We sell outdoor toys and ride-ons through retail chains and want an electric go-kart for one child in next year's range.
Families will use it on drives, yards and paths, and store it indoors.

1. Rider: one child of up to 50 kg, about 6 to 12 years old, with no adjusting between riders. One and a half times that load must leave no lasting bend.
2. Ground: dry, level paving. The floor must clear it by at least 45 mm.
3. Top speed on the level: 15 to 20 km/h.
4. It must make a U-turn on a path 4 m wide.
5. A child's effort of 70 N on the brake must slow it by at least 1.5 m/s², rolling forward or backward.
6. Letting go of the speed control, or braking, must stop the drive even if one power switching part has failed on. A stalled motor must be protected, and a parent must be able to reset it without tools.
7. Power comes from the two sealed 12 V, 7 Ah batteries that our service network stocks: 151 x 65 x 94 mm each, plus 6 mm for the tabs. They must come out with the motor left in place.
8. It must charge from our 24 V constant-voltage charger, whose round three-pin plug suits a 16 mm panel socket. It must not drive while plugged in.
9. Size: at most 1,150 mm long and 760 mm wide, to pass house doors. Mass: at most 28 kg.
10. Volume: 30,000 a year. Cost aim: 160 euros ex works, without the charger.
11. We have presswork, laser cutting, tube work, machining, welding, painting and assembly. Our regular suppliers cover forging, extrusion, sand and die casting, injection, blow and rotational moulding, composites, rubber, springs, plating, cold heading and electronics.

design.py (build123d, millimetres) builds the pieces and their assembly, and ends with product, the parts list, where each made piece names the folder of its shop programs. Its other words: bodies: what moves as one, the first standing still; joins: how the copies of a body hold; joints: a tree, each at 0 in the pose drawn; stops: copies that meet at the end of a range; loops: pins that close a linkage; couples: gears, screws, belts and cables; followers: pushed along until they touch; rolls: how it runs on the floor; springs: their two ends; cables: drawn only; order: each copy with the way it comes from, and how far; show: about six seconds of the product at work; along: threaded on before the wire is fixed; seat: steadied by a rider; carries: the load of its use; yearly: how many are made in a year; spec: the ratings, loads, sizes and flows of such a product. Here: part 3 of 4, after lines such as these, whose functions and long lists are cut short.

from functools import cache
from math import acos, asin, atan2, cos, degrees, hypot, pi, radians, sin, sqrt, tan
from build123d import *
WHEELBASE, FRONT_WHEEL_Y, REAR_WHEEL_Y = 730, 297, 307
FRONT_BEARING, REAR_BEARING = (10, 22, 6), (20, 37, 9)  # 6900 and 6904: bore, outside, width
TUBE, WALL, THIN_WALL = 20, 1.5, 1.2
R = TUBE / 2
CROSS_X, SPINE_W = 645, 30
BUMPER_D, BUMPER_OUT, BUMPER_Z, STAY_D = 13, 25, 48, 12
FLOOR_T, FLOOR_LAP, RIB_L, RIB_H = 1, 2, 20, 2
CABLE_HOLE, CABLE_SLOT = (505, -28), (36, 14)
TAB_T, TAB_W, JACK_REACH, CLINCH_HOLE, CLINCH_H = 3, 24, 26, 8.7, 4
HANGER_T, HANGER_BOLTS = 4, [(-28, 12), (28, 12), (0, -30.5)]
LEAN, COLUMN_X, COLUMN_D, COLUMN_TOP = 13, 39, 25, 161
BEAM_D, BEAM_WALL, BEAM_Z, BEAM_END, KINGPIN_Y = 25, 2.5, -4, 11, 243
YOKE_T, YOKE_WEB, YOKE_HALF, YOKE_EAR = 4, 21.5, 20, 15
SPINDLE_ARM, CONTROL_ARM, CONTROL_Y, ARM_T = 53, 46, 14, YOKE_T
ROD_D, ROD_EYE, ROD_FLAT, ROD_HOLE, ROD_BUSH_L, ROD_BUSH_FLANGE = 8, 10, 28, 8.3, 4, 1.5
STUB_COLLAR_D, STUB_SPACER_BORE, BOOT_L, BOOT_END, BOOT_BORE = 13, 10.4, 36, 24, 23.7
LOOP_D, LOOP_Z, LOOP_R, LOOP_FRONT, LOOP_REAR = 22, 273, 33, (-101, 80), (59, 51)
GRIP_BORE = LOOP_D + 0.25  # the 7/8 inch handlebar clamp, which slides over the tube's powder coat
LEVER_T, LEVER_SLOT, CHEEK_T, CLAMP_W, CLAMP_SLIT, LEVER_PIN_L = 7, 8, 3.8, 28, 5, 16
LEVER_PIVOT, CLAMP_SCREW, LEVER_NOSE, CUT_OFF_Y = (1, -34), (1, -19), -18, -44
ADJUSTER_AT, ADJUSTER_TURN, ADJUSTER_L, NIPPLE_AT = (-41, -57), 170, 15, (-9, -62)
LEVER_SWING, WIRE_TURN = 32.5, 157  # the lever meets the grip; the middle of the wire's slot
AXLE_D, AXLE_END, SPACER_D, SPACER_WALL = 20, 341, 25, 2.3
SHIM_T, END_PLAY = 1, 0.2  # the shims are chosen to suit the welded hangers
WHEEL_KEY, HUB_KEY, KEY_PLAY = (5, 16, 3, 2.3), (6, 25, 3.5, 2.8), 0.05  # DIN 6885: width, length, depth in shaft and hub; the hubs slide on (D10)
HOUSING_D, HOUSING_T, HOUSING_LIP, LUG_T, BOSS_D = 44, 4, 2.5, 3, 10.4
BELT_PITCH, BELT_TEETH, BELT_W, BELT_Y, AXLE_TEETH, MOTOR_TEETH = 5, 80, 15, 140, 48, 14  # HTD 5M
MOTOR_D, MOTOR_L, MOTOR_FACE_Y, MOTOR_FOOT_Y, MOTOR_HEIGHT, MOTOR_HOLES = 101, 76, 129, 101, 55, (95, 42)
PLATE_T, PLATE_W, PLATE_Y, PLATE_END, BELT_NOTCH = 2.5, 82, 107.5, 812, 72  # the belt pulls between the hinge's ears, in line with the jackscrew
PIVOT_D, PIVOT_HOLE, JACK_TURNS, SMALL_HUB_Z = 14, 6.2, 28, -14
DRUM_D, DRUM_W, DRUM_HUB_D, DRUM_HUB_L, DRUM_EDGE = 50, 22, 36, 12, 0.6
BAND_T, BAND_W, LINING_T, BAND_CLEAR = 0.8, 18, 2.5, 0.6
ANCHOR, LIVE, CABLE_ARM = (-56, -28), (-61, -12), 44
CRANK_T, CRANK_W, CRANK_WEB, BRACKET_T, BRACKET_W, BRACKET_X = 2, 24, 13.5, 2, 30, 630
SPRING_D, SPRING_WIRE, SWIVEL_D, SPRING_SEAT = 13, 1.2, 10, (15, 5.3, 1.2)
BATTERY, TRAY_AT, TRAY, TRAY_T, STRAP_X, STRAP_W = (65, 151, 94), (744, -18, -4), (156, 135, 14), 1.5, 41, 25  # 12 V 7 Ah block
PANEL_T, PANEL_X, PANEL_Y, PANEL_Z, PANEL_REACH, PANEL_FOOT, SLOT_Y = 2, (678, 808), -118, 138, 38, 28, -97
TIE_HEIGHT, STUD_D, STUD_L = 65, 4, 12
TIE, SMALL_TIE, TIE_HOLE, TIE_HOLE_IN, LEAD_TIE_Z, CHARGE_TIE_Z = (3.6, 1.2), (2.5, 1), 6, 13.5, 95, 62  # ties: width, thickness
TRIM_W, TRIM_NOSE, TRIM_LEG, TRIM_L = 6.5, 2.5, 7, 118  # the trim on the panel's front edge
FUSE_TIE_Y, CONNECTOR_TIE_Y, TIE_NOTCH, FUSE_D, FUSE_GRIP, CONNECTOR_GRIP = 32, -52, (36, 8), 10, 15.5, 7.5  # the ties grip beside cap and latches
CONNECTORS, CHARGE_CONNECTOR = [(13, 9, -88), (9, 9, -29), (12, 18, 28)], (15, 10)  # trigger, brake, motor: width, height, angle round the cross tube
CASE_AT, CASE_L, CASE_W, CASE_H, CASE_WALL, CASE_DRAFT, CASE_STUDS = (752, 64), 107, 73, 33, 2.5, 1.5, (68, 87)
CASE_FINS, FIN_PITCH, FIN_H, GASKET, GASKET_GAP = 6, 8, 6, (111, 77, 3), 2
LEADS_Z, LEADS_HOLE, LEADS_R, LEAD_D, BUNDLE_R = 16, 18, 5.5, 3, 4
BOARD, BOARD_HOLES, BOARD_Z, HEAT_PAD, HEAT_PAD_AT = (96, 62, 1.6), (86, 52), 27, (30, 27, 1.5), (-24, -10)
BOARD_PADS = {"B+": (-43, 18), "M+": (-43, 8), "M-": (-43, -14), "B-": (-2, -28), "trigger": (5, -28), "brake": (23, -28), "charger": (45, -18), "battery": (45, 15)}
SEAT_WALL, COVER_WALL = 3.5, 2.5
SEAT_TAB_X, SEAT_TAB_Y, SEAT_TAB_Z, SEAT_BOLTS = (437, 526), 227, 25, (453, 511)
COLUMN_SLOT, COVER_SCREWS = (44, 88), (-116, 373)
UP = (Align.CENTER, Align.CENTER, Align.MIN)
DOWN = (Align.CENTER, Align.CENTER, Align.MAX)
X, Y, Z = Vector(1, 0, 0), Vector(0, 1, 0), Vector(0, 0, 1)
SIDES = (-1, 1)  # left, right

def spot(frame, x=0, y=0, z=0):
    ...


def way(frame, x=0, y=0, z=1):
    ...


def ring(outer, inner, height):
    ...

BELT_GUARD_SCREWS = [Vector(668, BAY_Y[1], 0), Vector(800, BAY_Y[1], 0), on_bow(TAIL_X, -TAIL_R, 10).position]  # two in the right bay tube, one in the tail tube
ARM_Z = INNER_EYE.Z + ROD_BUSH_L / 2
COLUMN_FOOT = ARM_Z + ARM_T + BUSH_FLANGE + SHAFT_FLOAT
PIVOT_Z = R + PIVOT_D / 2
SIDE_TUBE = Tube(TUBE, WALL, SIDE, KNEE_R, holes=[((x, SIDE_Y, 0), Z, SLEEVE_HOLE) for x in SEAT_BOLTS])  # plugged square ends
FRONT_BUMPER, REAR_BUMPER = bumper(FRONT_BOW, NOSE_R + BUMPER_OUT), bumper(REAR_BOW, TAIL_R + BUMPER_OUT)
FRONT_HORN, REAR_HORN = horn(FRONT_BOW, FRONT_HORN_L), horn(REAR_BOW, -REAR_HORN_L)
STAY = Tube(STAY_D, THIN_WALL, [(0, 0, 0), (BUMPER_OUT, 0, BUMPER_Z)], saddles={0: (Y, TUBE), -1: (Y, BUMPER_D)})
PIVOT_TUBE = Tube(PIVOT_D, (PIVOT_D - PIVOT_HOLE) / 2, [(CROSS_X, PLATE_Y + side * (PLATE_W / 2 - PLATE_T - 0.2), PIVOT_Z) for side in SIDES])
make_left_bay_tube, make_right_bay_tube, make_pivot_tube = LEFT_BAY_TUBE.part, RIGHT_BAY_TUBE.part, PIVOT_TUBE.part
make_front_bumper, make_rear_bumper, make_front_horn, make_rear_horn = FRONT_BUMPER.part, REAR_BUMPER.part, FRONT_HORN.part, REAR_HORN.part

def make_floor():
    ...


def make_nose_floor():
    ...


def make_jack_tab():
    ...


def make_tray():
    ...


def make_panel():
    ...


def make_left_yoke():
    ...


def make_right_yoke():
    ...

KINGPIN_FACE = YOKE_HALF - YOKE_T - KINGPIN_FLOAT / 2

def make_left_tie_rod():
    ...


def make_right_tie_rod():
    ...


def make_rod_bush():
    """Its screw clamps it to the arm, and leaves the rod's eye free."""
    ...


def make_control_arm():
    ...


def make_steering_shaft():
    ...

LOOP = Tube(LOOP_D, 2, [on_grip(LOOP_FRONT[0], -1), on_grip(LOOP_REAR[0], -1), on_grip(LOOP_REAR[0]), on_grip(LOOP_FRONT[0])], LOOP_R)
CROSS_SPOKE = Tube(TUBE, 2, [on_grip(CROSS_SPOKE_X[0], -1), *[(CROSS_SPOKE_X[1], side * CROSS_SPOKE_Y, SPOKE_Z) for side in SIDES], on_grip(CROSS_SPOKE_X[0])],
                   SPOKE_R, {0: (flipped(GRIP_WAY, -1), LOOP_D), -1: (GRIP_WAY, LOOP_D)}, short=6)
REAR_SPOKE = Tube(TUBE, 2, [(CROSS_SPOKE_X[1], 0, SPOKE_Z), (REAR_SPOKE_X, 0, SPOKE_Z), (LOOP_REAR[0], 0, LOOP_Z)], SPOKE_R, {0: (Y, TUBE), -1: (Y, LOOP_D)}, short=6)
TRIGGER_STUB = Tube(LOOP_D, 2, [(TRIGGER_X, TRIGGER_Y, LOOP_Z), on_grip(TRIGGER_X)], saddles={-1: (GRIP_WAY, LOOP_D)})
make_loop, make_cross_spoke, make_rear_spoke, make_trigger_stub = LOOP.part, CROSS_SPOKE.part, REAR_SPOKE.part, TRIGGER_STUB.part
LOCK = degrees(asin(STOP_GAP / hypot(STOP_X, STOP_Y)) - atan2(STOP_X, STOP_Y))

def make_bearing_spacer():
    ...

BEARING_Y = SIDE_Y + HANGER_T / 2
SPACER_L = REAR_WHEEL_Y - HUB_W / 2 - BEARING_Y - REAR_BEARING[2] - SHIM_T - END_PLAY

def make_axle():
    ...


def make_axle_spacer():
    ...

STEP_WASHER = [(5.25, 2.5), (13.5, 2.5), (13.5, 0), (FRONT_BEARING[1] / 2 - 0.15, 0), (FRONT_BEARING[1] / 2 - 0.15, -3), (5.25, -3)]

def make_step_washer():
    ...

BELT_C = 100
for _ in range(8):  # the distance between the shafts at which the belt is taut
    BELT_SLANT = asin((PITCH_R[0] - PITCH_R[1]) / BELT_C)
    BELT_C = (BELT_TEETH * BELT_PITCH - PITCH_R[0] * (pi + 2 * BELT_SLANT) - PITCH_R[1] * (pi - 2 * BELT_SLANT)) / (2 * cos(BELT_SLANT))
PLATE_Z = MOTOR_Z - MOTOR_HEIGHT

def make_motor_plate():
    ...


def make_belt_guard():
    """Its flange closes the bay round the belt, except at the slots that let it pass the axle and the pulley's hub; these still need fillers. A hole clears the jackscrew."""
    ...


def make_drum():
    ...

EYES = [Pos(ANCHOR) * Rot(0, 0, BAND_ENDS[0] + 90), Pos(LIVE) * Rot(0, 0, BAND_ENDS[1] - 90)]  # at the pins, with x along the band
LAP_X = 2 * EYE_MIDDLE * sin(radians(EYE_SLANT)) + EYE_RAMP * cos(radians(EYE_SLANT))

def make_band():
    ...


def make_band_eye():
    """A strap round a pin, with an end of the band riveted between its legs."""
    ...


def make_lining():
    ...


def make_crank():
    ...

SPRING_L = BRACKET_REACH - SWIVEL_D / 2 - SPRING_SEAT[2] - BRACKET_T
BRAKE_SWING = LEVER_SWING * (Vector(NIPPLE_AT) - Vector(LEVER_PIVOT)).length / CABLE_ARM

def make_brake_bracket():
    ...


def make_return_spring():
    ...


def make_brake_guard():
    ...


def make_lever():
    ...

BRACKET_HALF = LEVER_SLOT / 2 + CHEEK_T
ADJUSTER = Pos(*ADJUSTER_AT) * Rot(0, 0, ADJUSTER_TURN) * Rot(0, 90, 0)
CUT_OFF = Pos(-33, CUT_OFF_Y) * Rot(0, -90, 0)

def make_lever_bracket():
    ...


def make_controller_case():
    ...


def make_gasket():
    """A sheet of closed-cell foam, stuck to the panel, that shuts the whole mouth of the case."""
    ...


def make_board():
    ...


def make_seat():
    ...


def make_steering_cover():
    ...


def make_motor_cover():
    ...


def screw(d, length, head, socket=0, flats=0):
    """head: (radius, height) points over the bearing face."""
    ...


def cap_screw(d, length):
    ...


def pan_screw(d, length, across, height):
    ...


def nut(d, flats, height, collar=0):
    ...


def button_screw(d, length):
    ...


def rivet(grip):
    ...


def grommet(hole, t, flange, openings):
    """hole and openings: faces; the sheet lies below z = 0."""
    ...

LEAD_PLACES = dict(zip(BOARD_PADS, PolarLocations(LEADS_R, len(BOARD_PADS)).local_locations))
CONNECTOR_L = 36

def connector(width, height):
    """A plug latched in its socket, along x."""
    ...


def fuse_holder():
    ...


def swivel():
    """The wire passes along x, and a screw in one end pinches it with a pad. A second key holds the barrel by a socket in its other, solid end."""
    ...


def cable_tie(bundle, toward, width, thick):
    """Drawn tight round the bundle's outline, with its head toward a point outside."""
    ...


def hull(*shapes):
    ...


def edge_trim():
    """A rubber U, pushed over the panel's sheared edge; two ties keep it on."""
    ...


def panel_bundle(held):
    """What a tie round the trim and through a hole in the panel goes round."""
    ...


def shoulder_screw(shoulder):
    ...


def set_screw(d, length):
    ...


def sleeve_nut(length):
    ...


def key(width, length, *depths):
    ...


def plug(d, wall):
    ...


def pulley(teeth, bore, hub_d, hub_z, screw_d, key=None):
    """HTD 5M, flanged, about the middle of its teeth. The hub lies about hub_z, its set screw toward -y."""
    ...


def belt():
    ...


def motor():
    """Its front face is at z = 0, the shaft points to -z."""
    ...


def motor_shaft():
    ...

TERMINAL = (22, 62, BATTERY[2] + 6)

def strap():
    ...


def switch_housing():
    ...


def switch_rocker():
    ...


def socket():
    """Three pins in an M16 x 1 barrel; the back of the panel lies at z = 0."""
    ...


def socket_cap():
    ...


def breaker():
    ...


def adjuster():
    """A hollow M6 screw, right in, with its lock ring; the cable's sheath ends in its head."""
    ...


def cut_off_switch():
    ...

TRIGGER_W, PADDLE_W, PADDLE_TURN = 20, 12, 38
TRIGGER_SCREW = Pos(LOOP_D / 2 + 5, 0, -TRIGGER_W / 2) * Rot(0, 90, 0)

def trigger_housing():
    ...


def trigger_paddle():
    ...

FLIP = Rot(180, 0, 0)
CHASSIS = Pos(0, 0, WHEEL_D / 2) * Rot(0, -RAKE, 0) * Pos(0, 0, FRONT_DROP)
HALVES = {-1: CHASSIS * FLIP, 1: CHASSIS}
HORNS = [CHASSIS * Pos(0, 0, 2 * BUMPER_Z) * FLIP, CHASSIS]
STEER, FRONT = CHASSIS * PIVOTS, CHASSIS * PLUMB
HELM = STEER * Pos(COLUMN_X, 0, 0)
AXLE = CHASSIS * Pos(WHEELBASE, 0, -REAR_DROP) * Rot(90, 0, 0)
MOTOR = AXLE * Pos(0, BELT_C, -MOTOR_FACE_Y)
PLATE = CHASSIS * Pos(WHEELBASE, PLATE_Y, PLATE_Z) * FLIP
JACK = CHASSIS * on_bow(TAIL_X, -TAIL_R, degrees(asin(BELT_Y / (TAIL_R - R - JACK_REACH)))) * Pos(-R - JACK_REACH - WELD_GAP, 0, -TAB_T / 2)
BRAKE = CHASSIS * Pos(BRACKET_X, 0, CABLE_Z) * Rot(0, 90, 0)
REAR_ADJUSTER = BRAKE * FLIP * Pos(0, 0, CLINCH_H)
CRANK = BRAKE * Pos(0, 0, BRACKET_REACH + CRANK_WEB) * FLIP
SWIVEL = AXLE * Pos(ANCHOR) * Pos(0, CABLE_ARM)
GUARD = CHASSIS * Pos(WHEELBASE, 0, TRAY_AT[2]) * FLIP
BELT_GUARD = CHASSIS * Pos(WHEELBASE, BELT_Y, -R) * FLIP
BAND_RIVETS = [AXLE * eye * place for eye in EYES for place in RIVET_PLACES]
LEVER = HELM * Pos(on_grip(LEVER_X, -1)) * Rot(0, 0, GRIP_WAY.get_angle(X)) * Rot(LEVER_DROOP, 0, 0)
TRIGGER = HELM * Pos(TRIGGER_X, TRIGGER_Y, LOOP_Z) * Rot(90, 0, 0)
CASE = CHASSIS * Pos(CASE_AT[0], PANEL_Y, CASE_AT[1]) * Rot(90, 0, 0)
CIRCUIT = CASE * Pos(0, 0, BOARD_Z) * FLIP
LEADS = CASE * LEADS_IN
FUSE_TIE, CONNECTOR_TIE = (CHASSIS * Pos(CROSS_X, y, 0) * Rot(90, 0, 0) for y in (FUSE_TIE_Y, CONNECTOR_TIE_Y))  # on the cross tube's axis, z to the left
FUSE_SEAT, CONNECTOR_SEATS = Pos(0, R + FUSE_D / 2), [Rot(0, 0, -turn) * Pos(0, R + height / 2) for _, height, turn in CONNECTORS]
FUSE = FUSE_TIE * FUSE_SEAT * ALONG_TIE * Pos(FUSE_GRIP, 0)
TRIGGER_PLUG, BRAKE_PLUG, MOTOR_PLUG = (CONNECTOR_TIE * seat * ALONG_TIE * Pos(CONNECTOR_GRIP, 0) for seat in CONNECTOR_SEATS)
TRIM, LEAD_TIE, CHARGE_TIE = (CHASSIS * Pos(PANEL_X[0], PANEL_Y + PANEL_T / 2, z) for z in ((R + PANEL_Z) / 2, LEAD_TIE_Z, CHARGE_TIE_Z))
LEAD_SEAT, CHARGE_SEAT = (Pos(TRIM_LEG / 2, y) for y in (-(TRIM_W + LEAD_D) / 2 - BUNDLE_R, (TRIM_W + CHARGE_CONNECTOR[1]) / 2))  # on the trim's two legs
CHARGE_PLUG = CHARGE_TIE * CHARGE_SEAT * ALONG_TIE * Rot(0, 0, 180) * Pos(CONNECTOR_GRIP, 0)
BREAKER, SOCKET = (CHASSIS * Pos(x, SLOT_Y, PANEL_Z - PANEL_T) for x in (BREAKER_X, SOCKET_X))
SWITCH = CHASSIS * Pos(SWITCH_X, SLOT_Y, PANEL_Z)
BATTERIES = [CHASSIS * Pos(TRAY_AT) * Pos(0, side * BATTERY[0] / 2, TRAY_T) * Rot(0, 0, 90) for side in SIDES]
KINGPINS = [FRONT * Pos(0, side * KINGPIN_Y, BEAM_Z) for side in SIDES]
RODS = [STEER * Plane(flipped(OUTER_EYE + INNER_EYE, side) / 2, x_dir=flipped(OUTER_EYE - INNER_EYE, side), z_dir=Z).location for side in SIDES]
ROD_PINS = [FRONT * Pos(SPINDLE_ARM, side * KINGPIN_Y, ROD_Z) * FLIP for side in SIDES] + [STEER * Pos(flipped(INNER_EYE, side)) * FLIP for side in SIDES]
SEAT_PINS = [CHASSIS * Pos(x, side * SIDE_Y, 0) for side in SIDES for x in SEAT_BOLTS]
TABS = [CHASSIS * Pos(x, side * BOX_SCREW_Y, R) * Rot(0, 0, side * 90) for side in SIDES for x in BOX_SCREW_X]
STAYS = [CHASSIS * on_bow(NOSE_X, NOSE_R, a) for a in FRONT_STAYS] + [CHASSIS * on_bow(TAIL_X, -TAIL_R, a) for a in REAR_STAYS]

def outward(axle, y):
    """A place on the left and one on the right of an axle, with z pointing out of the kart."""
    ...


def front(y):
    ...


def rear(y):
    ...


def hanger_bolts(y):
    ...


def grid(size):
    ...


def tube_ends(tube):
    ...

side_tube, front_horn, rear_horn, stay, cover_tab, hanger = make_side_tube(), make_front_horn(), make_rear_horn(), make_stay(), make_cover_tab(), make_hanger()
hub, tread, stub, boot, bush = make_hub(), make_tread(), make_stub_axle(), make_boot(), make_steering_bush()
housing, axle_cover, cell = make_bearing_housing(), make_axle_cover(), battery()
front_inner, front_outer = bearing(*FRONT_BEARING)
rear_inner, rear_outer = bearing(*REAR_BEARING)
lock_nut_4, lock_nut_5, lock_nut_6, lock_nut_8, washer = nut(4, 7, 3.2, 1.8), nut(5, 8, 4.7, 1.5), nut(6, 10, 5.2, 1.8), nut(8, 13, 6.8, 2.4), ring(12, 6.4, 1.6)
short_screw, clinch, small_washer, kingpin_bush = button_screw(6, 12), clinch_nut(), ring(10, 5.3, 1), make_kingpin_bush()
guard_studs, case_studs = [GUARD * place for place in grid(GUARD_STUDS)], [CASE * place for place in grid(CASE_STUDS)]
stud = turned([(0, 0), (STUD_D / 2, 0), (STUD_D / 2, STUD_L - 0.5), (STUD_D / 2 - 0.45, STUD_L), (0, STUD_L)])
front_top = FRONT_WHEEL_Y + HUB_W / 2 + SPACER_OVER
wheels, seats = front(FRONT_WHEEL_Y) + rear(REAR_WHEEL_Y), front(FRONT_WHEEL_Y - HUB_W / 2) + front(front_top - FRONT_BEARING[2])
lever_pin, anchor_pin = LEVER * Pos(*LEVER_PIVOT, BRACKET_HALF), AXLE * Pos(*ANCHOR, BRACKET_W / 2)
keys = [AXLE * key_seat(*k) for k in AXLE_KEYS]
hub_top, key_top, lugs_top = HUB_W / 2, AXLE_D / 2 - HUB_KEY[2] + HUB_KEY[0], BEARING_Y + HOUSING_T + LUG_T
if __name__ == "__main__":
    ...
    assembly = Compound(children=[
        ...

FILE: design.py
        *[place * STAY.place * stay for place in STAYS],  # Stay
        CHASSIS * FRONT_BUMPER.place * make_front_bumper(),  # Front bumper-1
        CHASSIS * REAR_BUMPER.place * make_rear_bumper(),  # Rear bumper-1
        *[place * FRONT_HORN.place * front_horn for place in HORNS],  # Front horn
        *[place * REAR_HORN.place * rear_horn for place in HORNS],  # Rear horn
        CHASSIS * Pos(0, 0, -R - FLOOR_T) * make_floor(),  # Floor-1
        CHASSIS * Pos(0, 0, -R - FLOOR_T) * make_nose_floor(),  # Nose floor-1
        *[place * hanger for place in rear(BEARING_Y - HANGER_T)],  # Hanger

        *[place * Pos(0, 0, -TAB_T) * cover_tab for place in TABS],  # Cover tab
        JACK * make_jack_tab(),  # Jack tab-1
        CHASSIS * Pos(TRAY_AT) * make_tray(),  # Tray-1
        CHASSIS * Pos(0, PANEL_Y, 0) * Rot(-90, 0, 0) * make_panel(),  # Panel-1
        CHASSIS * PIVOT_TUBE.place * make_pivot_tube(),  # Pivot tube-1
        BRAKE * make_brake_bracket(),  # Brake bracket-1
        *[place * clinch for place in [*[lug * Pos(0, 0, -TAB_T) * FLIP for lug in TABS], JACK * Pos(0, 0, TAB_T), BRAKE * FLIP]],  # Clinch nut
        CHASSIS * Pos(*CABLE_HOLE, -R) * grommet(SlotOverall(*CABLE_SLOT).face(), FLOOR_T, 1.5, SlotOverall(*[size - 4 for size in CABLE_SLOT])),  # Floor grommet-1
        *[place * Pos(0, 0, -t) * stud for places, t in ((guard_studs, TRAY_T), (case_studs, PANEL_T)) for place in places],  # Stud
        HELM * Pos(0, 0, TIE_HEIGHT) * cable_tie(Ellipse(COLUMN_D / 2, COLUMN_D / 2 + 5), (-20, 0), *TIE),  # Column tie-1
        TRIM * edge_trim(),  # Edge trim-1
        LEAD_TIE * cable_tie(panel_bundle(LEAD_SEAT * Circle(BUNDLE_R + LEAD_D / 2)), (-20, -4), *TIE),  # Lead tie-1

        CHARGE_TIE * cable_tie(panel_bundle(CHARGE_SEAT * Rectangle(*CHARGE_CONNECTOR)), (-20, 8), *SMALL_TIE),  # Charge tie-1
        FUSE_TIE * cable_tie(hull(Circle(R), FUSE_SEAT * Circle(FUSE_D / 2)), (0, 40), *SMALL_TIE),  # Fuse tie-1
        CONNECTOR_TIE * cable_tie(hull(Circle(R), *[seat * Rectangle(*c[:2]) for seat, c in zip(CONNECTOR_SEATS, CONNECTORS)]), (-12, 36), *SMALL_TIE),  # Connector tie-1
        *[HALVES[side] * end * plug(TUBE, WALL) for side in SIDES for end in tube_ends(SIDE_TUBE)],  # Frame plug
        *[place * tube_ends(tube)[0] * plug(BUMPER_D, THIN_WALL) for tube in (FRONT_HORN, REAR_HORN) for place in HORNS],  # Horn plug
        *[place * tube_ends(tube)[1] * plug(BUMPER_D, THIN_WALL) for tube in (FRONT_HORN, REAR_HORN) for place in HORNS],  # Corner plug
        HELM * Pos(0, 0, COLUMN_TOP) * bush,  # Steering bush-1
        HELM * Pos(0, 0, COLUMN_FOOT) * FLIP * bush,  # Steering bush-2
        *[place * boot for place in outward(FRONT * Pos(0, 0, BEAM_Z) * Rot(90, 0, 0), KINGPIN_Y - BOOT_END - BOOT_L)],  # Boot
        *[pin * turn * Pos(0, 0, -KINGPIN_FACE) * kingpin_bush for pin in KINGPINS for turn in (FLIP, Pos())],  # Kingpin bush
        KINGPINS[0] * Rot(-90, 0, 0) * Pos(0, 0, -YOKE_WEB) * make_left_yoke(),  # Left yoke-1
        KINGPINS[1] * Rot(90, 0, 0) * Pos(0, 0, -YOKE_WEB) * make_right_yoke(),  # Right yoke-1
        *[place * stub for place in front(KINGPIN_Y + YOKE_WEB)],  # Stub axle
        *[pin * Pos(0, 0, YOKE_HALF) * sleeve_nut(2 * YOKE_HALF) for pin in KINGPINS],  # Kingpin
        *[pin * Pos(0, 0, -YOKE_HALF) * FLIP * washer for pin in KINGPINS],  # Washer
        *[pin * Pos(0, 0, -YOKE_HALF - 1.6) * FLIP * short_screw for pin in KINGPINS],  # Button screw
        *[place * hub for place in wheels],  # Hub
        *[place * tread for place in wheels],  # Tread
        *[place * front_inner for place in seats],  # Front bearing inner
        *[place * front_outer for place in seats],  # Front bearing outer
        *[place * make_bearing_spacer() for place in front(FRONT_WHEEL_Y - hub_top + FRONT_BEARING[2])],  # Bearing spacer
        *[place * ring(16, 8.4, 1.6) for place in front(front_top)],  # Wheel washer
        *[place * ring(24, 8.4, 2) for place in front(front_top + 1.6)],  # Large washer
        *[place * lock_nut_8 for place in front(front_top + 3.6)],  # M8 lock nut
        HELM * make_steering_shaft(),  # Steering shaft-1
        HELM * LOOP.place * make_loop(),  # Loop-1
        HELM * CROSS_SPOKE.place * make_cross_spoke(),  # Cross spoke-1
        HELM * REAR_SPOKE.place * make_rear_spoke(),  # Rear spoke-1

        HELM * TRIGGER_STUB.place * make_trigger_stub(),  # Trigger stub-1
        *[HELM * end * plug(LOOP_D, 2) for end in tube_ends(LOOP) + tube_ends(TRIGGER_STUB)[:1]],  # Grip plug
        HELM * Pos(0, 0, ARM_Z) * make_control_arm(),  # Control arm-1
        HELM * Pos(0, 0, ARM_Z) * FLIP * ring(24, 8.4, 2),  # Large washer-3
        HELM * Pos(0, 0, ARM_Z - 2) * FLIP * lock_nut_8,  # M8 lock nut-3
        RODS[0] * make_left_tie_rod(),  # Left tie rod-1
        RODS[1] * make_right_tie_rod(),  # Right tie rod-1
        *[pin * Pos(0, 0, ROD_BUSH_L / 2) * make_rod_bush() for pin in ROD_PINS],  # Rod bush
        *[pin * Pos(0, 0, ROD_BUSH_L / 2 + ROD_BUSH_FLANGE) * button_screw(5, 20) for pin in ROD_PINS],  # Rod screw
        *[pin * Pos(0, 0, -ROD_BUSH_L / 2 - ARM_T) * FLIP * lock_nut_5 for pin in ROD_PINS],  # M5 lock nut
        TRIGGER * trigger_housing(),  # Trigger housing-1
        TRIGGER * Pos(0, 0, -TRIGGER_W - 0.2) * trigger_paddle(),  # Trigger paddle-1
        TRIGGER * TRIGGER_SCREW * set_screw(4, 5),  # M4 set screw-1
        LEVER * make_lever_bracket(),  # Lever bracket-1
        LEVER * make_lever(),  # Lever-1
        LEVER * Pos(*CLAMP_SCREW, BRACKET_HALF) * cap_screw(5, 25),  # Clamp screw-1
        LEVER * Pos(*CLAMP_SCREW, -BRACKET_HALF) * FLIP * lock_nut_5,  # M5 lock nut-5
        lever_pin * shoulder_screw(LEVER_PIN_L),  # Lever pin-1
        lever_pin * Pos(0, 0, -LEVER_PIN_L) * FLIP * small_washer,  # M5 washer-1
        lever_pin * Pos(0, 0, -LEVER_PIN_L - 1) * FLIP * lock_nut_5,  # M5 lock nut-6
        LEVER * Pos(NIPPLE_AT) * Cylinder(3, LEVER_T),  # Nipple-1
        LEVER * CUT_OFF * cut_off_switch(),  # Cut-off switch-1
        LEVER * Pos(LEVER_NOSE, CUT_OFF_Y) * Rot(0, -90, 0) * Cylinder(1.5, 10, align=UP),  # Cut-off plunger-1
        *[place * adjuster() for place in (LEVER * ADJUSTER, REAR_ADJUSTER)],  # Adjuster
        AXLE * make_axle(),  # Axle-1
        *[place * key(*WHEEL_KEY) for place in keys[::3]],  # Wheel key
        *[place * key(*HUB_KEY) for place in keys[1:3]],  # Hub key
        *[place * rear_inner for place in rear(BEARING_Y)],  # Rear bearing inner
        *[place * rear_outer for place in rear(BEARING_Y)],  # Rear bearing outer
        *[place * housing for place in rear(BEARING_Y)],  # Bearing housing
        *[place * axle_cover for place in rear(BEARING_Y + HOUSING_T)],  # Axle cover
        *[place * washer for place in hanger_bolts(lugs_top)],  # Washer
        *[place * cap_screw(6, 20) for place in hanger_bolts(lugs_top + 1.6)],  # Hanger screw
        *[place * FLIP * lock_nut_6 for place in hanger_bolts(BEARING_Y - HANGER_T)],  # M6 lock nut
        *[place * make_axle_spacer() for place in rear(BEARING_Y + REAR_BEARING[2])],  # Axle spacer
        *[place * ring(28, AXLE_D + 0.06, SHIM_T) for place in rear(BEARING_Y + REAR_BEARING[2] + SPACER_L)],  # Shim
        *[place * make_step_washer() for place in rear(REAR_WHEEL_Y + hub_top)],  # Step washer
        *[place * nut(10, 16, 8.4, 3) for place in rear(REAR_WHEEL_Y + hub_top + STEP_WASHER[0][1])],  # M10 lock nut
        AXLE * Pos(0, 0, -BELT_Y) * pulley(AXLE_TEETH, AXLE_D, 40, -15, 5, HUB_KEY),  # Axle pulley-1
        AXLE * make_drum(),  # Drum-1
        *[AXLE * Pos(0, -key_top - 6, -y) * Rot(90, 0, 0) * set_screw(5, 6) for y in (BELT_Y + 15, (DRUM_W + DRUM_HUB_L) / 2)],  # Set screw
        AXLE * Pos(0, 0, -BELT_Y) * belt(),  # Belt-1
        MOTOR * motor(),  # Motor-1
        MOTOR * motor_shaft(),  # Motor shaft-1
        AXLE * Pos(0, BELT_C, -BELT_Y) * pulley(MOTOR_TEETH, 8, 17, SMALL_HUB_Z, 4),  # Motor pulley-1
        AXLE * Pos(0, BELT_C - 8, SMALL_HUB_Z - BELT_Y) * Rot(90, 0, 0) * set_screw(4, 5),  # M4 set screw-2
        PLATE * make_motor_plate(),  # Motor plate-1
        *[PLATE * place * Pos(0, PLATE_Y - MOTOR_FOOT_Y, PLATE_T) * cap_screw(6, 8) for place in grid(MOTOR_HOLES)],  # Motor screw
        CHASSIS * Pos(CROSS_X, PLATE_Y + PLATE_W / 2, PIVOT_Z) * Rot(-90, 0, 0) * cap_screw(6, 90),  # Pivot bolt-1
        CHASSIS * Pos(CROSS_X, PLATE_Y - PLATE_W / 2, PIVOT_Z) * Rot(90, 0, 0) * lock_nut_6,  # M6 lock nut-7
        JACK * Pos(0, 0, PLATE_Z - PLATE_T + TAB_T / 2 - 40) * FLIP * screw(6, 40, [(4, 0), (4, 4)], flats=10),  # Jackscrew-1
        JACK * FLIP * nut(6, 10, 5.2),  # Jack nut-1
        AXLE * make_band(),  # Band-1
        AXLE * make_lining(),  # Lining-1
        *[AXLE * eye * make_band_eye() for eye in EYES],  # Band eye
        *[place * rivet(3 * BAND_T) for place in BAND_RIVETS],  # Rivet
        CRANK * make_crank(),  # Crank-1
        AXLE * Pos(*LIVE, -CRANK_W / 2) * ring(6, 3.6, CRANK_W),  # Live pin-1
        anchor_pin * shoulder_screw(BRACKET_W),  # Anchor pin-1
        anchor_pin * Pos(0, 0, -BRACKET_W) * FLIP * small_washer,  # M5 washer-2
        anchor_pin * Pos(0, 0, -BRACKET_W - 1) * FLIP * lock_nut_5,  # M5 lock nut-7
        BRAKE * Pos(0, 0, BRACKET_T) * make_return_spring(),  # Return spring-1
        BRAKE * Pos(0, 0, BRACKET_T + SPRING_L) * ring(*SPRING_SEAT),  # Spring seat-1
        SWIVEL * swivel(),  # Swivel-1
        GUARD * make_brake_guard(),  # Brake guard-1
        BELT_GUARD * make_belt_guard(),  # Belt guard-1
        *[place * Pos(0, 0, COVER_WALL) * lock_nut_4 for place in guard_studs],  # M4 lock nut
        *[place * cell for place in BATTERIES],  # Battery
        CHASSIS * Pos(TRAY_AT) * Pos(STRAP_X, 0) * strap(),  # Strap-1
        CASE * make_controller_case(),  # Controller case-1
        CIRCUIT * make_board(),  # Board-1
        CIRCUIT * Pos(HEAT_PAD_AT) * Box(*HEAT_PAD, align=DOWN),  # Heat pad-1
        *[CIRCUIT * place * Pos(0, 0, BOARD[2]) * pan_screw(3, 6, 5.6, 2.4) for place in grid(BOARD_HOLES)],  # Board screw
        LEADS * grommet(Circle(LEADS_HOLE / 2).face(), CASE_WALL, 1.5, Sketch() + [place * Circle(LEAD_D / 2) for place in LEAD_PLACES.values()]),  # Lead grommet-1
        CASE * make_gasket(),  # Gasket-1
        *[place * Pos(0, 0, GASKET_GAP + CASE_WALL) * lock_nut_4 for place in case_studs],  # M4 lock nut
        FUSE * fuse_holder(),  # Fuse-1
        TRIGGER_PLUG * connector(*CONNECTORS[0][:2]),  # Trigger connector-1
        BRAKE_PLUG * connector(*CONNECTORS[1][:2]),  # Brake connector-1
        MOTOR_PLUG * connector(*CONNECTORS[2][:2]),  # Motor connector-1
        CHARGE_PLUG * connector(*CHARGE_CONNECTOR),  # Charge connector-1

        SWITCH * switch_housing(),  # Switch-1
        SWITCH * Pos(0, 0, 1.1) * Rot(0, -8, 0) * switch_rocker(),  # Rocker-1
        SOCKET * socket(),  # Socket-1
        SOCKET * Pos(0, 0, PANEL_T) * nut(16, 18, 2),  # Socket nut-1
        SOCKET * socket_cap(),  # Socket cap-1
        BREAKER * breaker(),  # Breaker-1
        BREAKER * Pos(0, 0, PANEL_T) * nut(11, 14, 2),  # Breaker nut-1
        CHASSIS * make_steering_cover(),  # Steering cover-1
        *[CHASSIS * Pos(x, 0, R + COVER_WALL) * pan_screw(4.2, 13, 8, 3.4) for x in COVER_SCREWS],  # Cover screw
        *[CHASSIS * Pos(p.X, p.Y, -R - COVER_WALL) * FLIP * pan_screw(4.2, 13, 8, 3.4) for p in BELT_GUARD_SCREWS],  # Cover screw
        CHASSIS * make_motor_cover(),  # Motor cover-1
        *[place * Pos(0, 0, COVER_WALL) * washer for place in TABS],  # Washer
        *[place * Pos(0, 0, COVER_WALL + 1.6) * short_screw for place in TABS],  # Button screw
        CHASSIS * make_seat(),  # Seat-1
        *[pin * Pos(0, 0, -R) * FLIP * sleeve_nut(R + SEAT_TAB_Z) for pin in SEAT_PINS],  # Seat nut
        *[pin * Pos(0, 0, SEAT_TAB_Z) * washer for pin in SEAT_PINS],  # Washer
        *[pin * Pos(0, 0, SEAT_TAB_Z + 1.6) * short_screw for pin in SEAT_PINS],  # Button screw
    ])


# ---------------------------------------------------------------- the product
def n(name, *numbers):
    return [f"{name}-{k}" for k in numbers or (1,)]


def one(*names):
    return [f"{name}-1" for name in names]


def made(material, finish, *names, **more):
    return {name: {"folder": name.lower().replace(" ", "_"), "material": material, "finish": finish, **more} for name in names}


def unit(name, material, finish, grams, *threads, **more):
    """threads: (male, diameter, pitch, from, to)"""
    listed = [{"male": male, "d": d, "pitch": pitch, "from": a, "to": b} for male, d, pitch, a, b in threads]
    return {"bought": name, "material": material, "finish": finish, "grams": grams, **({"threads": listed} if listed else {}), **more}


def along_z(male, d, pitch, z0, z1):
    return male, d, pitch, [0, 0, z0], [0, 0, z1]


def joins(kind, first, *others):
    return [[first, other, kind] for other in others]


def hinge(name, on, frame, **more):
    return {"name": name, "type": "hinge", "on": on, "moves": name, "at": spot(frame), "axis": way(frame), **more}


def put(copies, heading=None, travel=60, **more):
    return {"put": copies, **({"from": heading, "travel": travel} if heading else {}), **more}


def each(name, numbers, frames, travel=40):
    """One step a copy, each along its own frame's z."""
    return [put(n(name, k), way(frame), travel) for k, frame in zip(numbers, frames)]


def group(name, *steps):
    return {"group": name, "steps": list(steps)}


def cable(d, finish, *points):
    """points: (body, place), in the order in which the cable passes them"""
    heading = lambda k: (points[min(k + 1, len(points) - 1)][1] - points[max(k - 1, 0)][1]).normalized()
    return {"d": d, "finish": finish, "through": [[body, at, heading(k)] for k, (body, at) in enumerate(points)]}


def via(frame, *points, body="frame"):
    return [(body, spot(frame, *p)) for p in points]


def pad(name):
    """The last stretch of a lead of the controller: round the trim on the panel's edge, through the tie and the grommet, and on to the board."""
    (x, y), (u, v, _) = BOARD_PADS[name], LEAD_PLACES[name].position
    aisle = [(-41, -14, 9), (min(x, 39), -14, 9)] if x > -40 else []
    a, b = u * BUNDLE_R / LEADS_R, v * BUNDLE_R / LEADS_R
    return [*via(LEAD_TIE * LEAD_SEAT, (b - 15, 12, 20 + a), (b - 9, 1 - a * 0.7, 17 + a * 0.7), *[(b, -a, z) for z in (5, 0, -5)]),
            *via(LEADS, (u, v, 10 - v / 2), (u, v, 1.5), (u, v, -CASE_WALL - 2)), *via(CIRCUIT, *aisle, (x, y, 7), (x, y, BOARD[2]))]


def into(connector, z=0):
    return via(connector, (-CONNECTOR_L / 2 - 10, 0, z), (-CONNECTOR_L / 2, 0, z))


def out_of(connector, z=0):
    return via(connector, (CONNECTOR_L / 2, 0, z), (CONNECTOR_L / 2 + 10, 0, z))


def terminal(k, side):
    return via(BATTERIES[k], (side * TERMINAL[0], *TERMINAL[1:]), (side * TERMINAL[0], TERMINAL[1] + 6, TERMINAL[2] + 8))


def down_the_column(side, shift=0):
    """From the steering cover's slot, through the column's tie, over the spine and out under the seat, in bends that the brake's sheath bears."""
    lay = lambda *points: via(CHASSIS * Pos(shift, 0, shift), *[(x, side * y, z) for x, y, z in points])
    return [*lay((33, 4, 154), (48.5, 8, 122), (49.5, 13.5, 90), (49, 15, 68)), *via(HELM, (shift, side * 15, TIE_HEIGHT)),
            *lay((63, 15, 29.5), (81, 14.5, 19), (113, 13.5, 14), (165, 12, 14), (346, 9.5, 14), (384, 11.5, 14.5), (419, 24, 6.5))]


SILVER, BLACK, STEEL, STRONG, SHEET, ZINC = "#c4c6c8 paint", "#1c1c1c paint", "mild steel S235", "structural steel S355", "steel DC01", "zinc steel"
AFT, RIGHT, ABOVE, PIVOT_UP = way(CHASSIS, 1, 0, 0), Y, way(CHASSIS), way(STEER)
OUT = [-RIGHT, RIGHT]

BRAKE_RUN = [*via(LEVER * ADJUSTER, (0, 0, 9), (0, 0, 25), body="steering"), *via(HELM, (-178, -122, 244), (-198, -101, 255), (-196, -71, 261), (-176, -48, 255), body="steering"),
             *via(CHASSIS, (-3, -8, 194)), *down_the_column(-1), *via(CHASSIS * Pos(*CABLE_HOLE, -R), (-36, -2, 10), (0, 0, -0.5), (33, 8, -10)),
             *via(REAR_ADJUSTER, (0, 4, 44), (0, 0, 24), (0, 0, 9))]
THROTTLE, BRAKE_SWITCH = "thumb throttle for 22 mm bar, Hall sensor 5 V, 0.8 to 3.6 V out, with return spring and 24 V charge lamps", "brake cut-off plunger switch M6, 24 V 1 A, closes when its plunger is let out"
DC_MOTOR, ROCKER = "brushed DC motor 24 V 250 W 2650 rpm, foot mounted", "snap-in on-off rocker switch, 24 V DC 20 A, for a 28.5 x 22 hole"
CHARGE_SOCKET, CUT_OUT = "three-pin charging socket with M16 x 1 nut, 24 V 5 A", "push-to-reset thermal circuit breaker 15 A 32 V DC, M11 neck"

product = {
    "name": "Children's electric go-kart",
    "yearly": 30000,
    "pieces": {
        **made(STRONG, SILVER, "Side tube", "Tail tube", "Cross tube", "Spine", "Beam", "Floor", "Jack tab", "Brake bracket"),
        **made(STEEL, SILVER, "Nose tube", "Left bay tube", "Right bay tube", "Column", "Front brace", "Rear brace", "Left rail", "Right rail", "Left strut", "Right strut",
               "Stay", "Front bumper", "Rear bumper", "Front horn", "Rear horn", "Pivot tube", "Hanger", "Cover tab"),
        **made(SHEET, SILVER, "Nose floor", "Tray", "Panel"),
        **made(STEEL, BLACK, "Loop", "Cross spoke", "Rear spoke", "Trigger stub", "Left tie rod", "Right tie rod"),
        **made(STRONG, BLACK, "Control arm"),
        **made(STRONG, ZINC, "Left yoke", "Right yoke", "Crank"),
        **made("case-hardening steel 16MnCr5", ZINC, "Stub axle"),  # as cold worked, not hardened
        **made(STEEL, ZINC, "Motor plate", "Bearing spacer", "Axle spacer"),
        **made("cold-heading steel C10C", ZINC, "Step washer", "Rod bush"),
        **made("cold-heading steel C10C", BLACK, "Steering shaft"),
        **made("alloy steel 42CrMo4", "blackened steel", "Axle"),
        **made("steel C45", "blackened steel", "Drum"),
        **made("spring steel", "blackened steel", "Band", "Band eye", flexible=True),
        **made("stainless steel 304", "stainless steel", "Return spring"),
        **made("aluminium A380", "aluminium", "Hub", "Bearing housing", "Controller case"),
        **made("aluminium A380", "#484848 paint", "Lever", "Lever bracket"),
        **made("foam", "black foam", "Gasket"),  # closed-cell EPDM, self-adhesive
        **made("rubber NR", "black rubber", "Tread"),
        **made("rubber EPDM", "black rubber", "Boot"),
        **made("PP", "#262626 plastic", "Seat", "Steering cover", "Motor cover", "Axle cover", "Brake guard", "Belt guard"),
        **made("acetal (POM)", "black plastic", "Steering bush", "Kingpin bush"),
        **made("FR4", "green", "Board"),
        **{name: {"bought": size} for name, size in {  # the motor, board, set and button screws have a thread-locking patch
            "Hanger screw": "ISO4762 M6x20", "Motor screw": "ISO4762 M6x8", "Pivot bolt": "ISO4762 M6x90", "Clamp screw": "ISO4762 M5x25", "Rod screw": "ISO7380 M5x20",
            "Jackscrew": "ISO4017 M6x40", "Jack nut": "ISO4032 M6", "Clinch nut": "CLINCH M6", "Board screw": "ISO7045 M3x6", "Stud": "STUD M4x12",
            "Cover screw": "TAPPING 4.2x13", "Set screw": "ISO4026 M5x6", "M4 set screw": "ISO4026 M4x5", "Rivet": "RIVET 4x2.4", "Washer": "ISO7089 M6", "M5 washer": "ISO7089 M5",
            "Wheel washer": "ISO7089 M8",
            **{f"M{d} lock nut": f"ISO10511 M{d}" for d in (4, 5, 6, 8, 10)}}.items()},
        "Button screw": {"bought": "ISO7380 M6x12", "finish": ZINC},
        "Front bearing inner": unit("ball bearing 6900ZZ, 10 x 22 x 6", "bearing steel 100Cr6", "steel", 3),
        "Front bearing outer": unit("ball bearing 6900ZZ, 10 x 22 x 6", "bearing steel 100Cr6", "steel", 7),
        "Rear bearing inner": unit("ball bearing 6904ZZ, 20 x 37 x 9", "bearing steel 100Cr6", "steel", 12),
        "Rear bearing outer": unit("ball bearing 6904ZZ, 20 x 37 x 9", "bearing steel 100Cr6", "steel", 24),
        "Large washer": unit("large washer ISO 7093 M8, 8.4 x 24 x 2", STEEL, ZINC, 6),
        "Spring seat": unit("large washer ISO 7093 M5, 5.3 x 15 x 1.2", STEEL, ZINC, 1.5),
        **{name: unit(f"sleeve nut M6 x {length:g}, flat head 17, hexagon socket 4, steel", STEEL, ZINC, grams, along_z(False, 6, 1, -length, -3))
           for name, length, grams in (("Kingpin", 2 * YOKE_HALF, 12), ("Seat nut", R + SEAT_TAB_Z, 11))},
        **{name: unit(f"shoulder screw 6 x {length}, M5, 12.9, black oxide", "alloy steel 42CrMo4", "blackened steel", grams, along_z(True, 5, 0.8, -length, -length - 9.5))
           for name, length, grams in (("Lever pin", LEVER_PIN_L, 7), ("Anchor pin", BRACKET_W, 11))},
        "Live pin": unit("slotted spring pin ISO 8752 6 x 24", "spring steel", "blackened steel", 3.3),
        "Shim": unit("shim ring DIN 988, 20 x 28 x 1", "steel", "steel", 2.4),
        "Floor grommet": unit("oblong rubber grommet for a 36 x 14 slot, 1 mm panel", "rubber", "black rubber", 2),
        "Lead grommet": unit("sealing grommet for eight 3 mm leads, for an 18 mm hole, 2.5 mm panel", "rubber", "black rubber", 2),
        "Fuse": unit("splash-proof in-line holder with a blade fuse, 20 A 32 V", "pa66", "black plastic", 10),
        **{f"{name} connector": unit(f"latching in-line connector, plug and socket, {poles} poles, {amps} A", "pa66", "white plastic", grams)
           for name, poles, amps, grams in (("Trigger", 4, 3, 3), ("Brake", 2, 3, 2), ("Charge", 3, 5, 4), ("Motor", 2, 25, 8))},
        **{name: unit("black nylon cable tie 3.6 x 140", "pa66", "black plastic", 0.6, flexible=True) for name in ("Column tie", "Lead tie")},
        **{name: unit("black nylon cable tie 2.5 x 200", "pa66", "black plastic", 0.5, flexible=True) for name in ("Fuse tie", "Connector tie", "Charge tie")},
        "Edge trim": unit(f"rubber edge trim, EPDM U-section 9.5 x 6.5, for 2 mm sheet, cut {TRIM_L} long", "rubber EPDM", "black rubber", 7),
        "Heat pad": unit("insulating thermal gap pad 30 x 27 x 1.5, 3 W/mK, adhesive on one side", "silicone", "#7f93a8 rubber", 3),
        "Wheel key": unit("parallel key DIN6885 A 5 x 5 x 16, steel C45", "steel C45", "bright steel", 3),
        "Hub key": unit("parallel key DIN6885 A 6 x 6 x 25, steel C45", "steel C45", "bright steel", 7),
        "Frame plug": unit("tube end plug for tube dia. 20 x 1.5", "polyethylene", "#c4c6c8 plastic", 1, flexible=True),
        **{name: unit("tube end plug for tube dia. 13 x 1.2", "polyethylene", finish, 0.4, flexible=True) for name, finish in (("Horn plug", "black plastic"), ("Corner plug", "#c4c6c8 plastic"))},
        "Grip plug": unit("tube end plug for tube dia. 22 x 2", "polyethylene", "black plastic", 1, flexible=True),
        "Axle pulley": unit("timing pulley HTD 5M, 48 teeth, 15 mm belt, bore 20, keyway", "aluminium 6061", "aluminium", 230, (False, 5, 0.8, [0, -12.8, -15], [0, -20, -15])),
        "Motor pulley": unit("timing pulley HTD 5M, 14 teeth, 15 mm belt, bore 8", "aluminium 6061", "aluminium", 20, (False, 4, 0.7, [0, -4, SMALL_HUB_Z], [0, -8.5, SMALL_HUB_Z])),
        "Belt": unit("timing belt round-tooth 5 mm, 15 wide, endless, 400 long, 80 teeth", "rubber", "black rubber", 21, flexible=True),
        "Motor": unit(DC_MOTOR, "steel", BLACK, 1900, *[(False, 6, 1, [x, -MOTOR_HEIGHT, MOTOR_FACE_Y - MOTOR_FOOT_Y + y], [x, 6 - MOTOR_HEIGHT, MOTOR_FACE_Y - MOTOR_FOOT_Y + y])
                                                        for x, y, z in (place.position for place in grid(MOTOR_HOLES))]),
        "Motor shaft": unit(DC_MOTOR, "steel", "steel", 20),
        "Battery": unit("sealed lead-acid battery 12 V 7 Ah, 151 x 65 x 94", "ABS", "#383838 plastic", 2100),
        "Strap": unit("hook-and-loop strap 25 mm", "webbing", "black fabric", 12, flexible=True),
        "Switch": unit(ROCKER, "pa66", "black plastic", 9),
        "Rocker": unit(ROCKER, "pa66", "#8a8a8a plastic", 3),
        "Socket": unit(CHARGE_SOCKET, "zinc alloy, nickel plated", "nickel", 12, along_z(True, 16, 1, 0, 11.5)),
        "Socket nut": unit(CHARGE_SOCKET, "brass, nickel plated", "nickel", 1.4, along_z(False, 16, 1, 0, 2)),
        "Socket cap": unit("push-on dust cap for a 16 mm socket", "rubber", "black rubber", 2.5),
        "Breaker": unit(CUT_OUT, "bakelite", "black plastic", 16, along_z(True, 11, 1, 0, 7)),
        "Breaker nut": unit(CUT_OUT, "brass, nickel plated", "nickel", 1, along_z(False, 11, 1, 0, 2)),
        "Trigger housing": unit(THROTTLE, "ABS", "#262626 plastic", 45, (False, 4, 0.7, [GRIP_BORE / 2, 0, -TRIGGER_W / 2], [25, 0, -TRIGGER_W / 2])),
        "Trigger paddle": unit(THROTTLE, "ABS", "#505050 plastic", 15),
        "Cut-off switch": unit(BRAKE_SWITCH, "brass", "black paint", 4, along_z(True, 6, 1, 0, -12)),
        "Cut-off plunger": unit(BRAKE_SWITCH, "acetal", "black plastic", 0.1),
        "Adjuster": unit("brake cable adjuster M6 with lock ring", "aluminium 6061", "aluminium", 4, along_z(True, 6, 1, 0, -ADJUSTER_L)),
        "Nipple": unit("barrel nipple 6 x 7, die-cast on the 1.6 mm brake wire", "zinc", "zinc", 1.3),
        "Swivel": unit("swivel cable clamp, barrel 10 x 25, with M6 pinch screw and pad, and a 5 mm hexagon socket to hold it by, for 1.6 mm wire", "steel", ZINC, 14),
        "Lining": unit("woven brake lining strip 18 x 2.5", "friction lining", "#5a4a3a plastic", 8),
    },
    "bodies": {
        "frame": one("Spine"),
        "steering": one("Steering shaft", "Loop", "Cross spoke", "Rear spoke", "Trigger stub", "Control arm", "Trigger housing", "Lever bracket", "Clamp screw",
                        "Lever pin", "M5 washer", "M4 set screw", "Cut-off switch", "Adjuster")
        + n("Grip plug", 1, 2, 3) + n("Large washer", 3) + n("M8 lock nut", 3) + n("Rod bush", 3, 4) + n("Rod screw", 3, 4) + n("M5 lock nut", 3, 4, 5, 6),
        **{f"{side} spindle": one(f"{side.title()} yoke") + n("Front bearing inner", k, k + 2) + [f"{name}-{k}" for name in (
            "Stub axle", "Kingpin", "Washer", "Button screw", "Bearing spacer", "Wheel washer", "Large washer", "M8 lock nut", "Rod bush", "Rod screw", "M5 lock nut")] for k, side in ((1, "left"), (2, "right"))},
        **{f"{side} wheel": n("Hub", k) + n("Tread", k) + n("Front bearing outer", k, k + 2) for k, side in ((1, "left"), (2, "right"))},
        "left rod": one("Left tie rod"),
        "right rod": one("Right tie rod"),
        "axle": one("Axle", "Axle pulley", "Drum") + n("Hub", 3, 4) + n("Tread", 3, 4) + [copy for name in (
            "Wheel key", "Hub key", "Set screw", "Rear bearing inner", "Axle spacer", "Shim", "Step washer", "M10 lock nut") for copy in n(name, 1, 2)],
        "jack": one("Jackscrew", "Jack nut"),
        "plate": one("Motor plate", "Motor") + n("Motor screw", 1, 2, 3, 4),
        "motor": one("Motor shaft", "Motor pulley") + n("M4 set screw", 2),
        "lever": one("Lever", "Nipple"),
        "plunger": one("Cut-off plunger"),
        "crank": one("Crank", "Live pin"),
        "swivel": one("Swivel", "Spring seat"),
        "eye": n("Band eye", 2) + n("Rivet", 3, 4),
        "trigger": one("Trigger paddle"),
        "rocker": one("Rocker"),
        "cap": one("Socket cap"),
    },
    "joins": [  # MIG welds; the floors are stitched to the tubes
        *[join for k in (1, 2) for join in joins("weld", f"Side tube-{k}", *one("Nose tube", "Tail tube", "Cross tube", "Beam", "Floor", "Nose floor"), f"Hanger-{k}", *n("Cover tab", 2 * k - 1, 2 * k))],
        *[join for k, side in ((1, "Left"), (2, "Right")) for join in [
            *joins("weld", f"Side tube-{k}", f"{side} rail-1", f"{side} strut-1"), [f"{side} rail-1", f"{side} strut-1", "weld"],
            *joins("weld", f"{side} bay tube-1", *one("Cross tube", "Tail tube", "Tray")), [f"{side} yoke-1", f"Stub axle-{k}", "weld"]]],
        *joins("weld", "Spine-1", *one("Nose tube", "Cross tube", "Beam", "Column", "Front brace", "Rear brace", "Floor", "Brake bracket")),
        *joins("weld", "Column-1", *one("Front brace", "Rear brace")),
        *joins("weld", "Nose tube-1", "Nose floor-1", *n("Stay", 1, 2)),
        *joins("weld", "Tail tube-1", "Jack tab-1", *n("Stay", 3, 4, 5)),
        *joins("weld", "Front bumper-1", *n("Stay", 1, 2), *n("Front horn", 1, 2)),
        *joins("weld", "Rear bumper-1", *n("Stay", 3, 4, 5), *n("Rear horn", 1, 2)),
        *joins("weld", "Cross tube-1", *one("Floor", "Pivot tube", "Brake bracket")),
        ["Left bay tube-1", "Panel-1", "weld"],
        *joins("weld", "Loop-1", *one("Cross spoke", "Rear spoke", "Trigger stub")),
        *joins("weld", "Rear spoke-1", *one("Cross spoke", "Steering shaft")),
        *[[f"Frame plug-{k}", f"Side tube-{(k + 1) // 2}", "press"] for k in (1, 2, 3, 4)],
        *[[f"{name} plug-{k}", tube, "press"] for name in ("Horn", "Corner") for k, tube in enumerate(n("Front horn", 1, 2) + n("Rear horn", 1, 2), 1)],
        *[[f"Grip plug-{k}", tube, "press"] for k, tube in enumerate(one("Loop", "Loop", "Trigger stub"), 1)],
        *[[f"Clinch nut-{k}", sheet, "press"] for k, sheet in enumerate(n("Cover tab", 1, 2, 3, 4) + one("Jack tab", "Brake bracket"), 1)],
        *joins("press", "Tray-1", *n("Stud", 1, 2, 3, 4)), *joins("press", "Panel-1", *n("Stud", 5, 6, 7, 8)), ["Gasket-1", "Panel-1", "glue"], ["Heat pad-1", "Controller case-1", "glue"],
        *joins("snap", "Column-1", *n("Steering bush", 1, 2)),
        ["Floor grommet-1", "Floor-1", "snap"], ["Lead grommet-1", "Controller case-1", "snap"], ["Column tie-1", "Column-1", "tie"], ["Live pin-1", "Crank-1", "press"],
        *joins("tie", "Lead tie-1", *one("Panel", "Edge trim")), *joins("tie", "Charge tie-1", *one("Panel", "Edge trim", "Charge connector")),
        *joins("tie", "Fuse tie-1", *one("Cross tube", "Fuse")), *joins("tie", "Connector tie-1", *one("Cross tube", "Trigger connector", "Brake connector", "Motor connector")),
        *joins("press", "Beam-1", *n("Boot", 1, 2)),
        *[[f"Tread-{k}", f"Hub-{k}", "overmould"] for k in (1, 2, 3, 4)],
        *[[f"Front bearing outer-{k}", f"Hub-{2 - k % 2}", "press"] for k in (1, 2, 3, 4)],
        *[[f"Rear bearing outer-{k}", f"Bearing housing-{k}", "press"] for k in (1, 2)],
        ["Lever bracket-1", "Loop-1", "clamp"], ["Lining-1", "Band-1", "glue"], ["Switch-1", "Panel-1", "snap"],
        *joins("tie", "Strap-1", "Tray-1", *n("Battery", 1, 2)),  # the strap closes on itself by hook and loop
    ],

    "joints": [
        hinge("steering", "frame", HELM, range=[-LOCK, LOCK], holds_by="hand"),
        *[joint for k, side in enumerate(("left", "right")) for joint in [
            hinge(f"{side} spindle", "frame", KINGPINS[k]), hinge(f"{side} rod", "steering", ROD_PINS[k + 2], type="ball"),
            hinge(f"{side} wheel", f"{side} spindle", FRONT * Rot(90, 0, 0) * Pos(0, 0, -SIDES[k] * FRONT_WHEEL_Y))]],
        hinge("jack", "frame", JACK, type="screw", pitch=1, range=[-360 * JACK_TURNS, 0], comes_out=True),  # the last 8 turns draw the belt taut, and the nut locks it
        hinge("plate", "frame", CHASSIS * Pos(CROSS_X, PLATE_Y, PIVOT_Z) * Rot(90, 0, 0), range=[-3, 0]),
        hinge("motor", "plate", MOTOR),
        hinge("axle", "frame", AXLE),
        hinge("lever", "steering", LEVER * Pos(LEVER_PIVOT), range=[0, LEVER_SWING]),
        {"name": "plunger", "type": "slide", "on": "steering", "moves": "plunger", "at": spot(LEVER, LEVER_NOSE, CUT_OFF_Y), "axis": way(LEVER, 1, 0, 0), "range": [0, 1.5]},
        hinge("crank", "frame", AXLE * Pos(ANCHOR), range=[0, BRAKE_SWING]),
        hinge("swivel", "crank", SWIVEL, range=[-BRAKE_SWING, 0]),
        hinge("eye", "crank", AXLE * EYES[1], range=[-BRAKE_SWING, 0], after={"lever": LEVER_SWING}, holds_by="load"),  # the band turns it back as the crank swings
        hinge("trigger", "steering", TRIGGER * FLIP, range=[0, 35]),
        hinge("rocker", "frame", SWITCH * Pos(0, 0, 1.1) * Rot(-90, 0, 0), range=[0, 16]),
        hinge("cap", "frame", SOCKET, type="slide", range=[0, 10], loose=True),
    ],
    "stops": [*[{"joint": "steering", "at": side * LOCK, "between": one("Control arm", "Beam")} for side in SIDES],
              {"joint": "lever", "at": 0, "between": one("Lever", "Lever bracket")}, {"joint": "lever", "at": LEVER_SWING, "between": one("Lever", "Loop")}],
    "loops": [{"between": [f"{side} rod", f"{side} spindle"], "type": "ball", "at": spot(ROD_PINS[k]), "axis": Z} for k, side in enumerate(("left", "right"))],
    "couples": [{"follows": "axle", "drive": "motor", "between": one("Axle pulley", "Motor pulley"), "belt": "Belt-1"},
                {"follows": "crank", "drive": "lever", "ratio": BRAKE_SWING / LEVER_SWING, "cable": True},  # the whole swing is reached only as the lining wears
                {"follows": "swivel", "drive": "lever", "ratio": -BRAKE_SWING / LEVER_SWING, "cable": True}],  # it stays in line with the wire
    "followers": [{"joint": "plunger", "between": one("Cut-off plunger", "Lever"), "toward": 1}, {"joint": "plate", "between": one("Motor plate", "Jackscrew"), "toward": -1}],
    "springs": [{"copy": "Return spring-1", "from": ["frame", spot(BRAKE, 0, 0, BRACKET_T)], "to": ["swivel", spot(BRAKE, 0, 0, BRACKET_T + SPRING_L)]},
                {"copy": "Band-1", "from": ["frame", spot(AXLE * EYES[0], LAP_X)], "to": ["eye", spot(AXLE * EYES[1], LAP_X)]}],  # it closes round the drum with its lining
    "rolls": {"along": [-1, 0, 0], "wheels": [["left wheel", "Tread-1"], ["right wheel", "Tread-2"], ["axle", "Tread-3"], ["axle", "Tread-4"]], "driven_by": "axle"},
    "cables": [
        cable(5, "black rubber", *BRAKE_RUN),  # the sheath
        cable(1.6, "steel", *via(LEVER, NIPPLE_AT, body="lever"), *via(LEVER * ADJUSTER, (0, 0, -ADJUSTER_L), body="steering"), *BRAKE_RUN, *via(REAR_ADJUSTER, (0, 0, -ADJUSTER_L)),
              *via(SWIVEL, (-SWIVEL_D / 2, 0, 0), body="swivel"), *via(SWIVEL, (0, 0, 0), body="crank")),  # it is pinched on the swivel's axis
        cable(3, "black rubber", *via(LEVER * CUT_OFF, (0, 0, 5), (0, 0, 25), body="steering"), *via(HELM, (-190, -60, 232), (-150, -25, 222), body="steering"),
              *via(CHASSIS, (-8, -1, 180)), *down_the_column(1, -LEAD_D / 2), *via(CHASSIS, (560, 20, 2), (590, 18, 16), (630, -12, 19)), *into(BRAKE_PLUG)),  # two cores
        cable(3, "black rubber", *via(TRIGGER, (0, -48, -10), (-6, -62, -10), body="steering"), *via(HELM, (-165, 10, 243), (-140, 8, 215), body="steering"),
              *via(CHASSIS, (-6, 4, 180)), *down_the_column(1, LEAD_D / 2), *via(CHASSIS, (560, 26, 2), (586, 20, 21), (620, -14, 16)), *into(TRIGGER_PLUG)),  # four cores
        *[cable(3, "black rubber", *out_of(plug_at), *via(CHASSIS, (x, y, 26), (x + 18, y - 4, 98)), *pad(name)) for plug_at, x, y, name in ((BRAKE_PLUG, 642, -96, "brake"), (TRIGGER_PLUG, 638, -101, "trigger"))],
        cable(3, "red rubber", *terminal(0, 1), *terminal(1, -1)[::-1]),  # the batteries are in series; power leads are 1.5 mm2, and push onto their tabs
        cable(3, "red rubber", *terminal(1, 1), *via(CHASSIS, (660, 42, 85), (649, 50, 28)), *into(FUSE)),
        cable(3, "red rubber", *out_of(FUSE), *via(CHASSIS, (651, -30, 40), (660, -82, 54), (690, -92, 54), (765, -92, 70)), *via(SWITCH, (0, 0, -40), (0, 0, -26))),
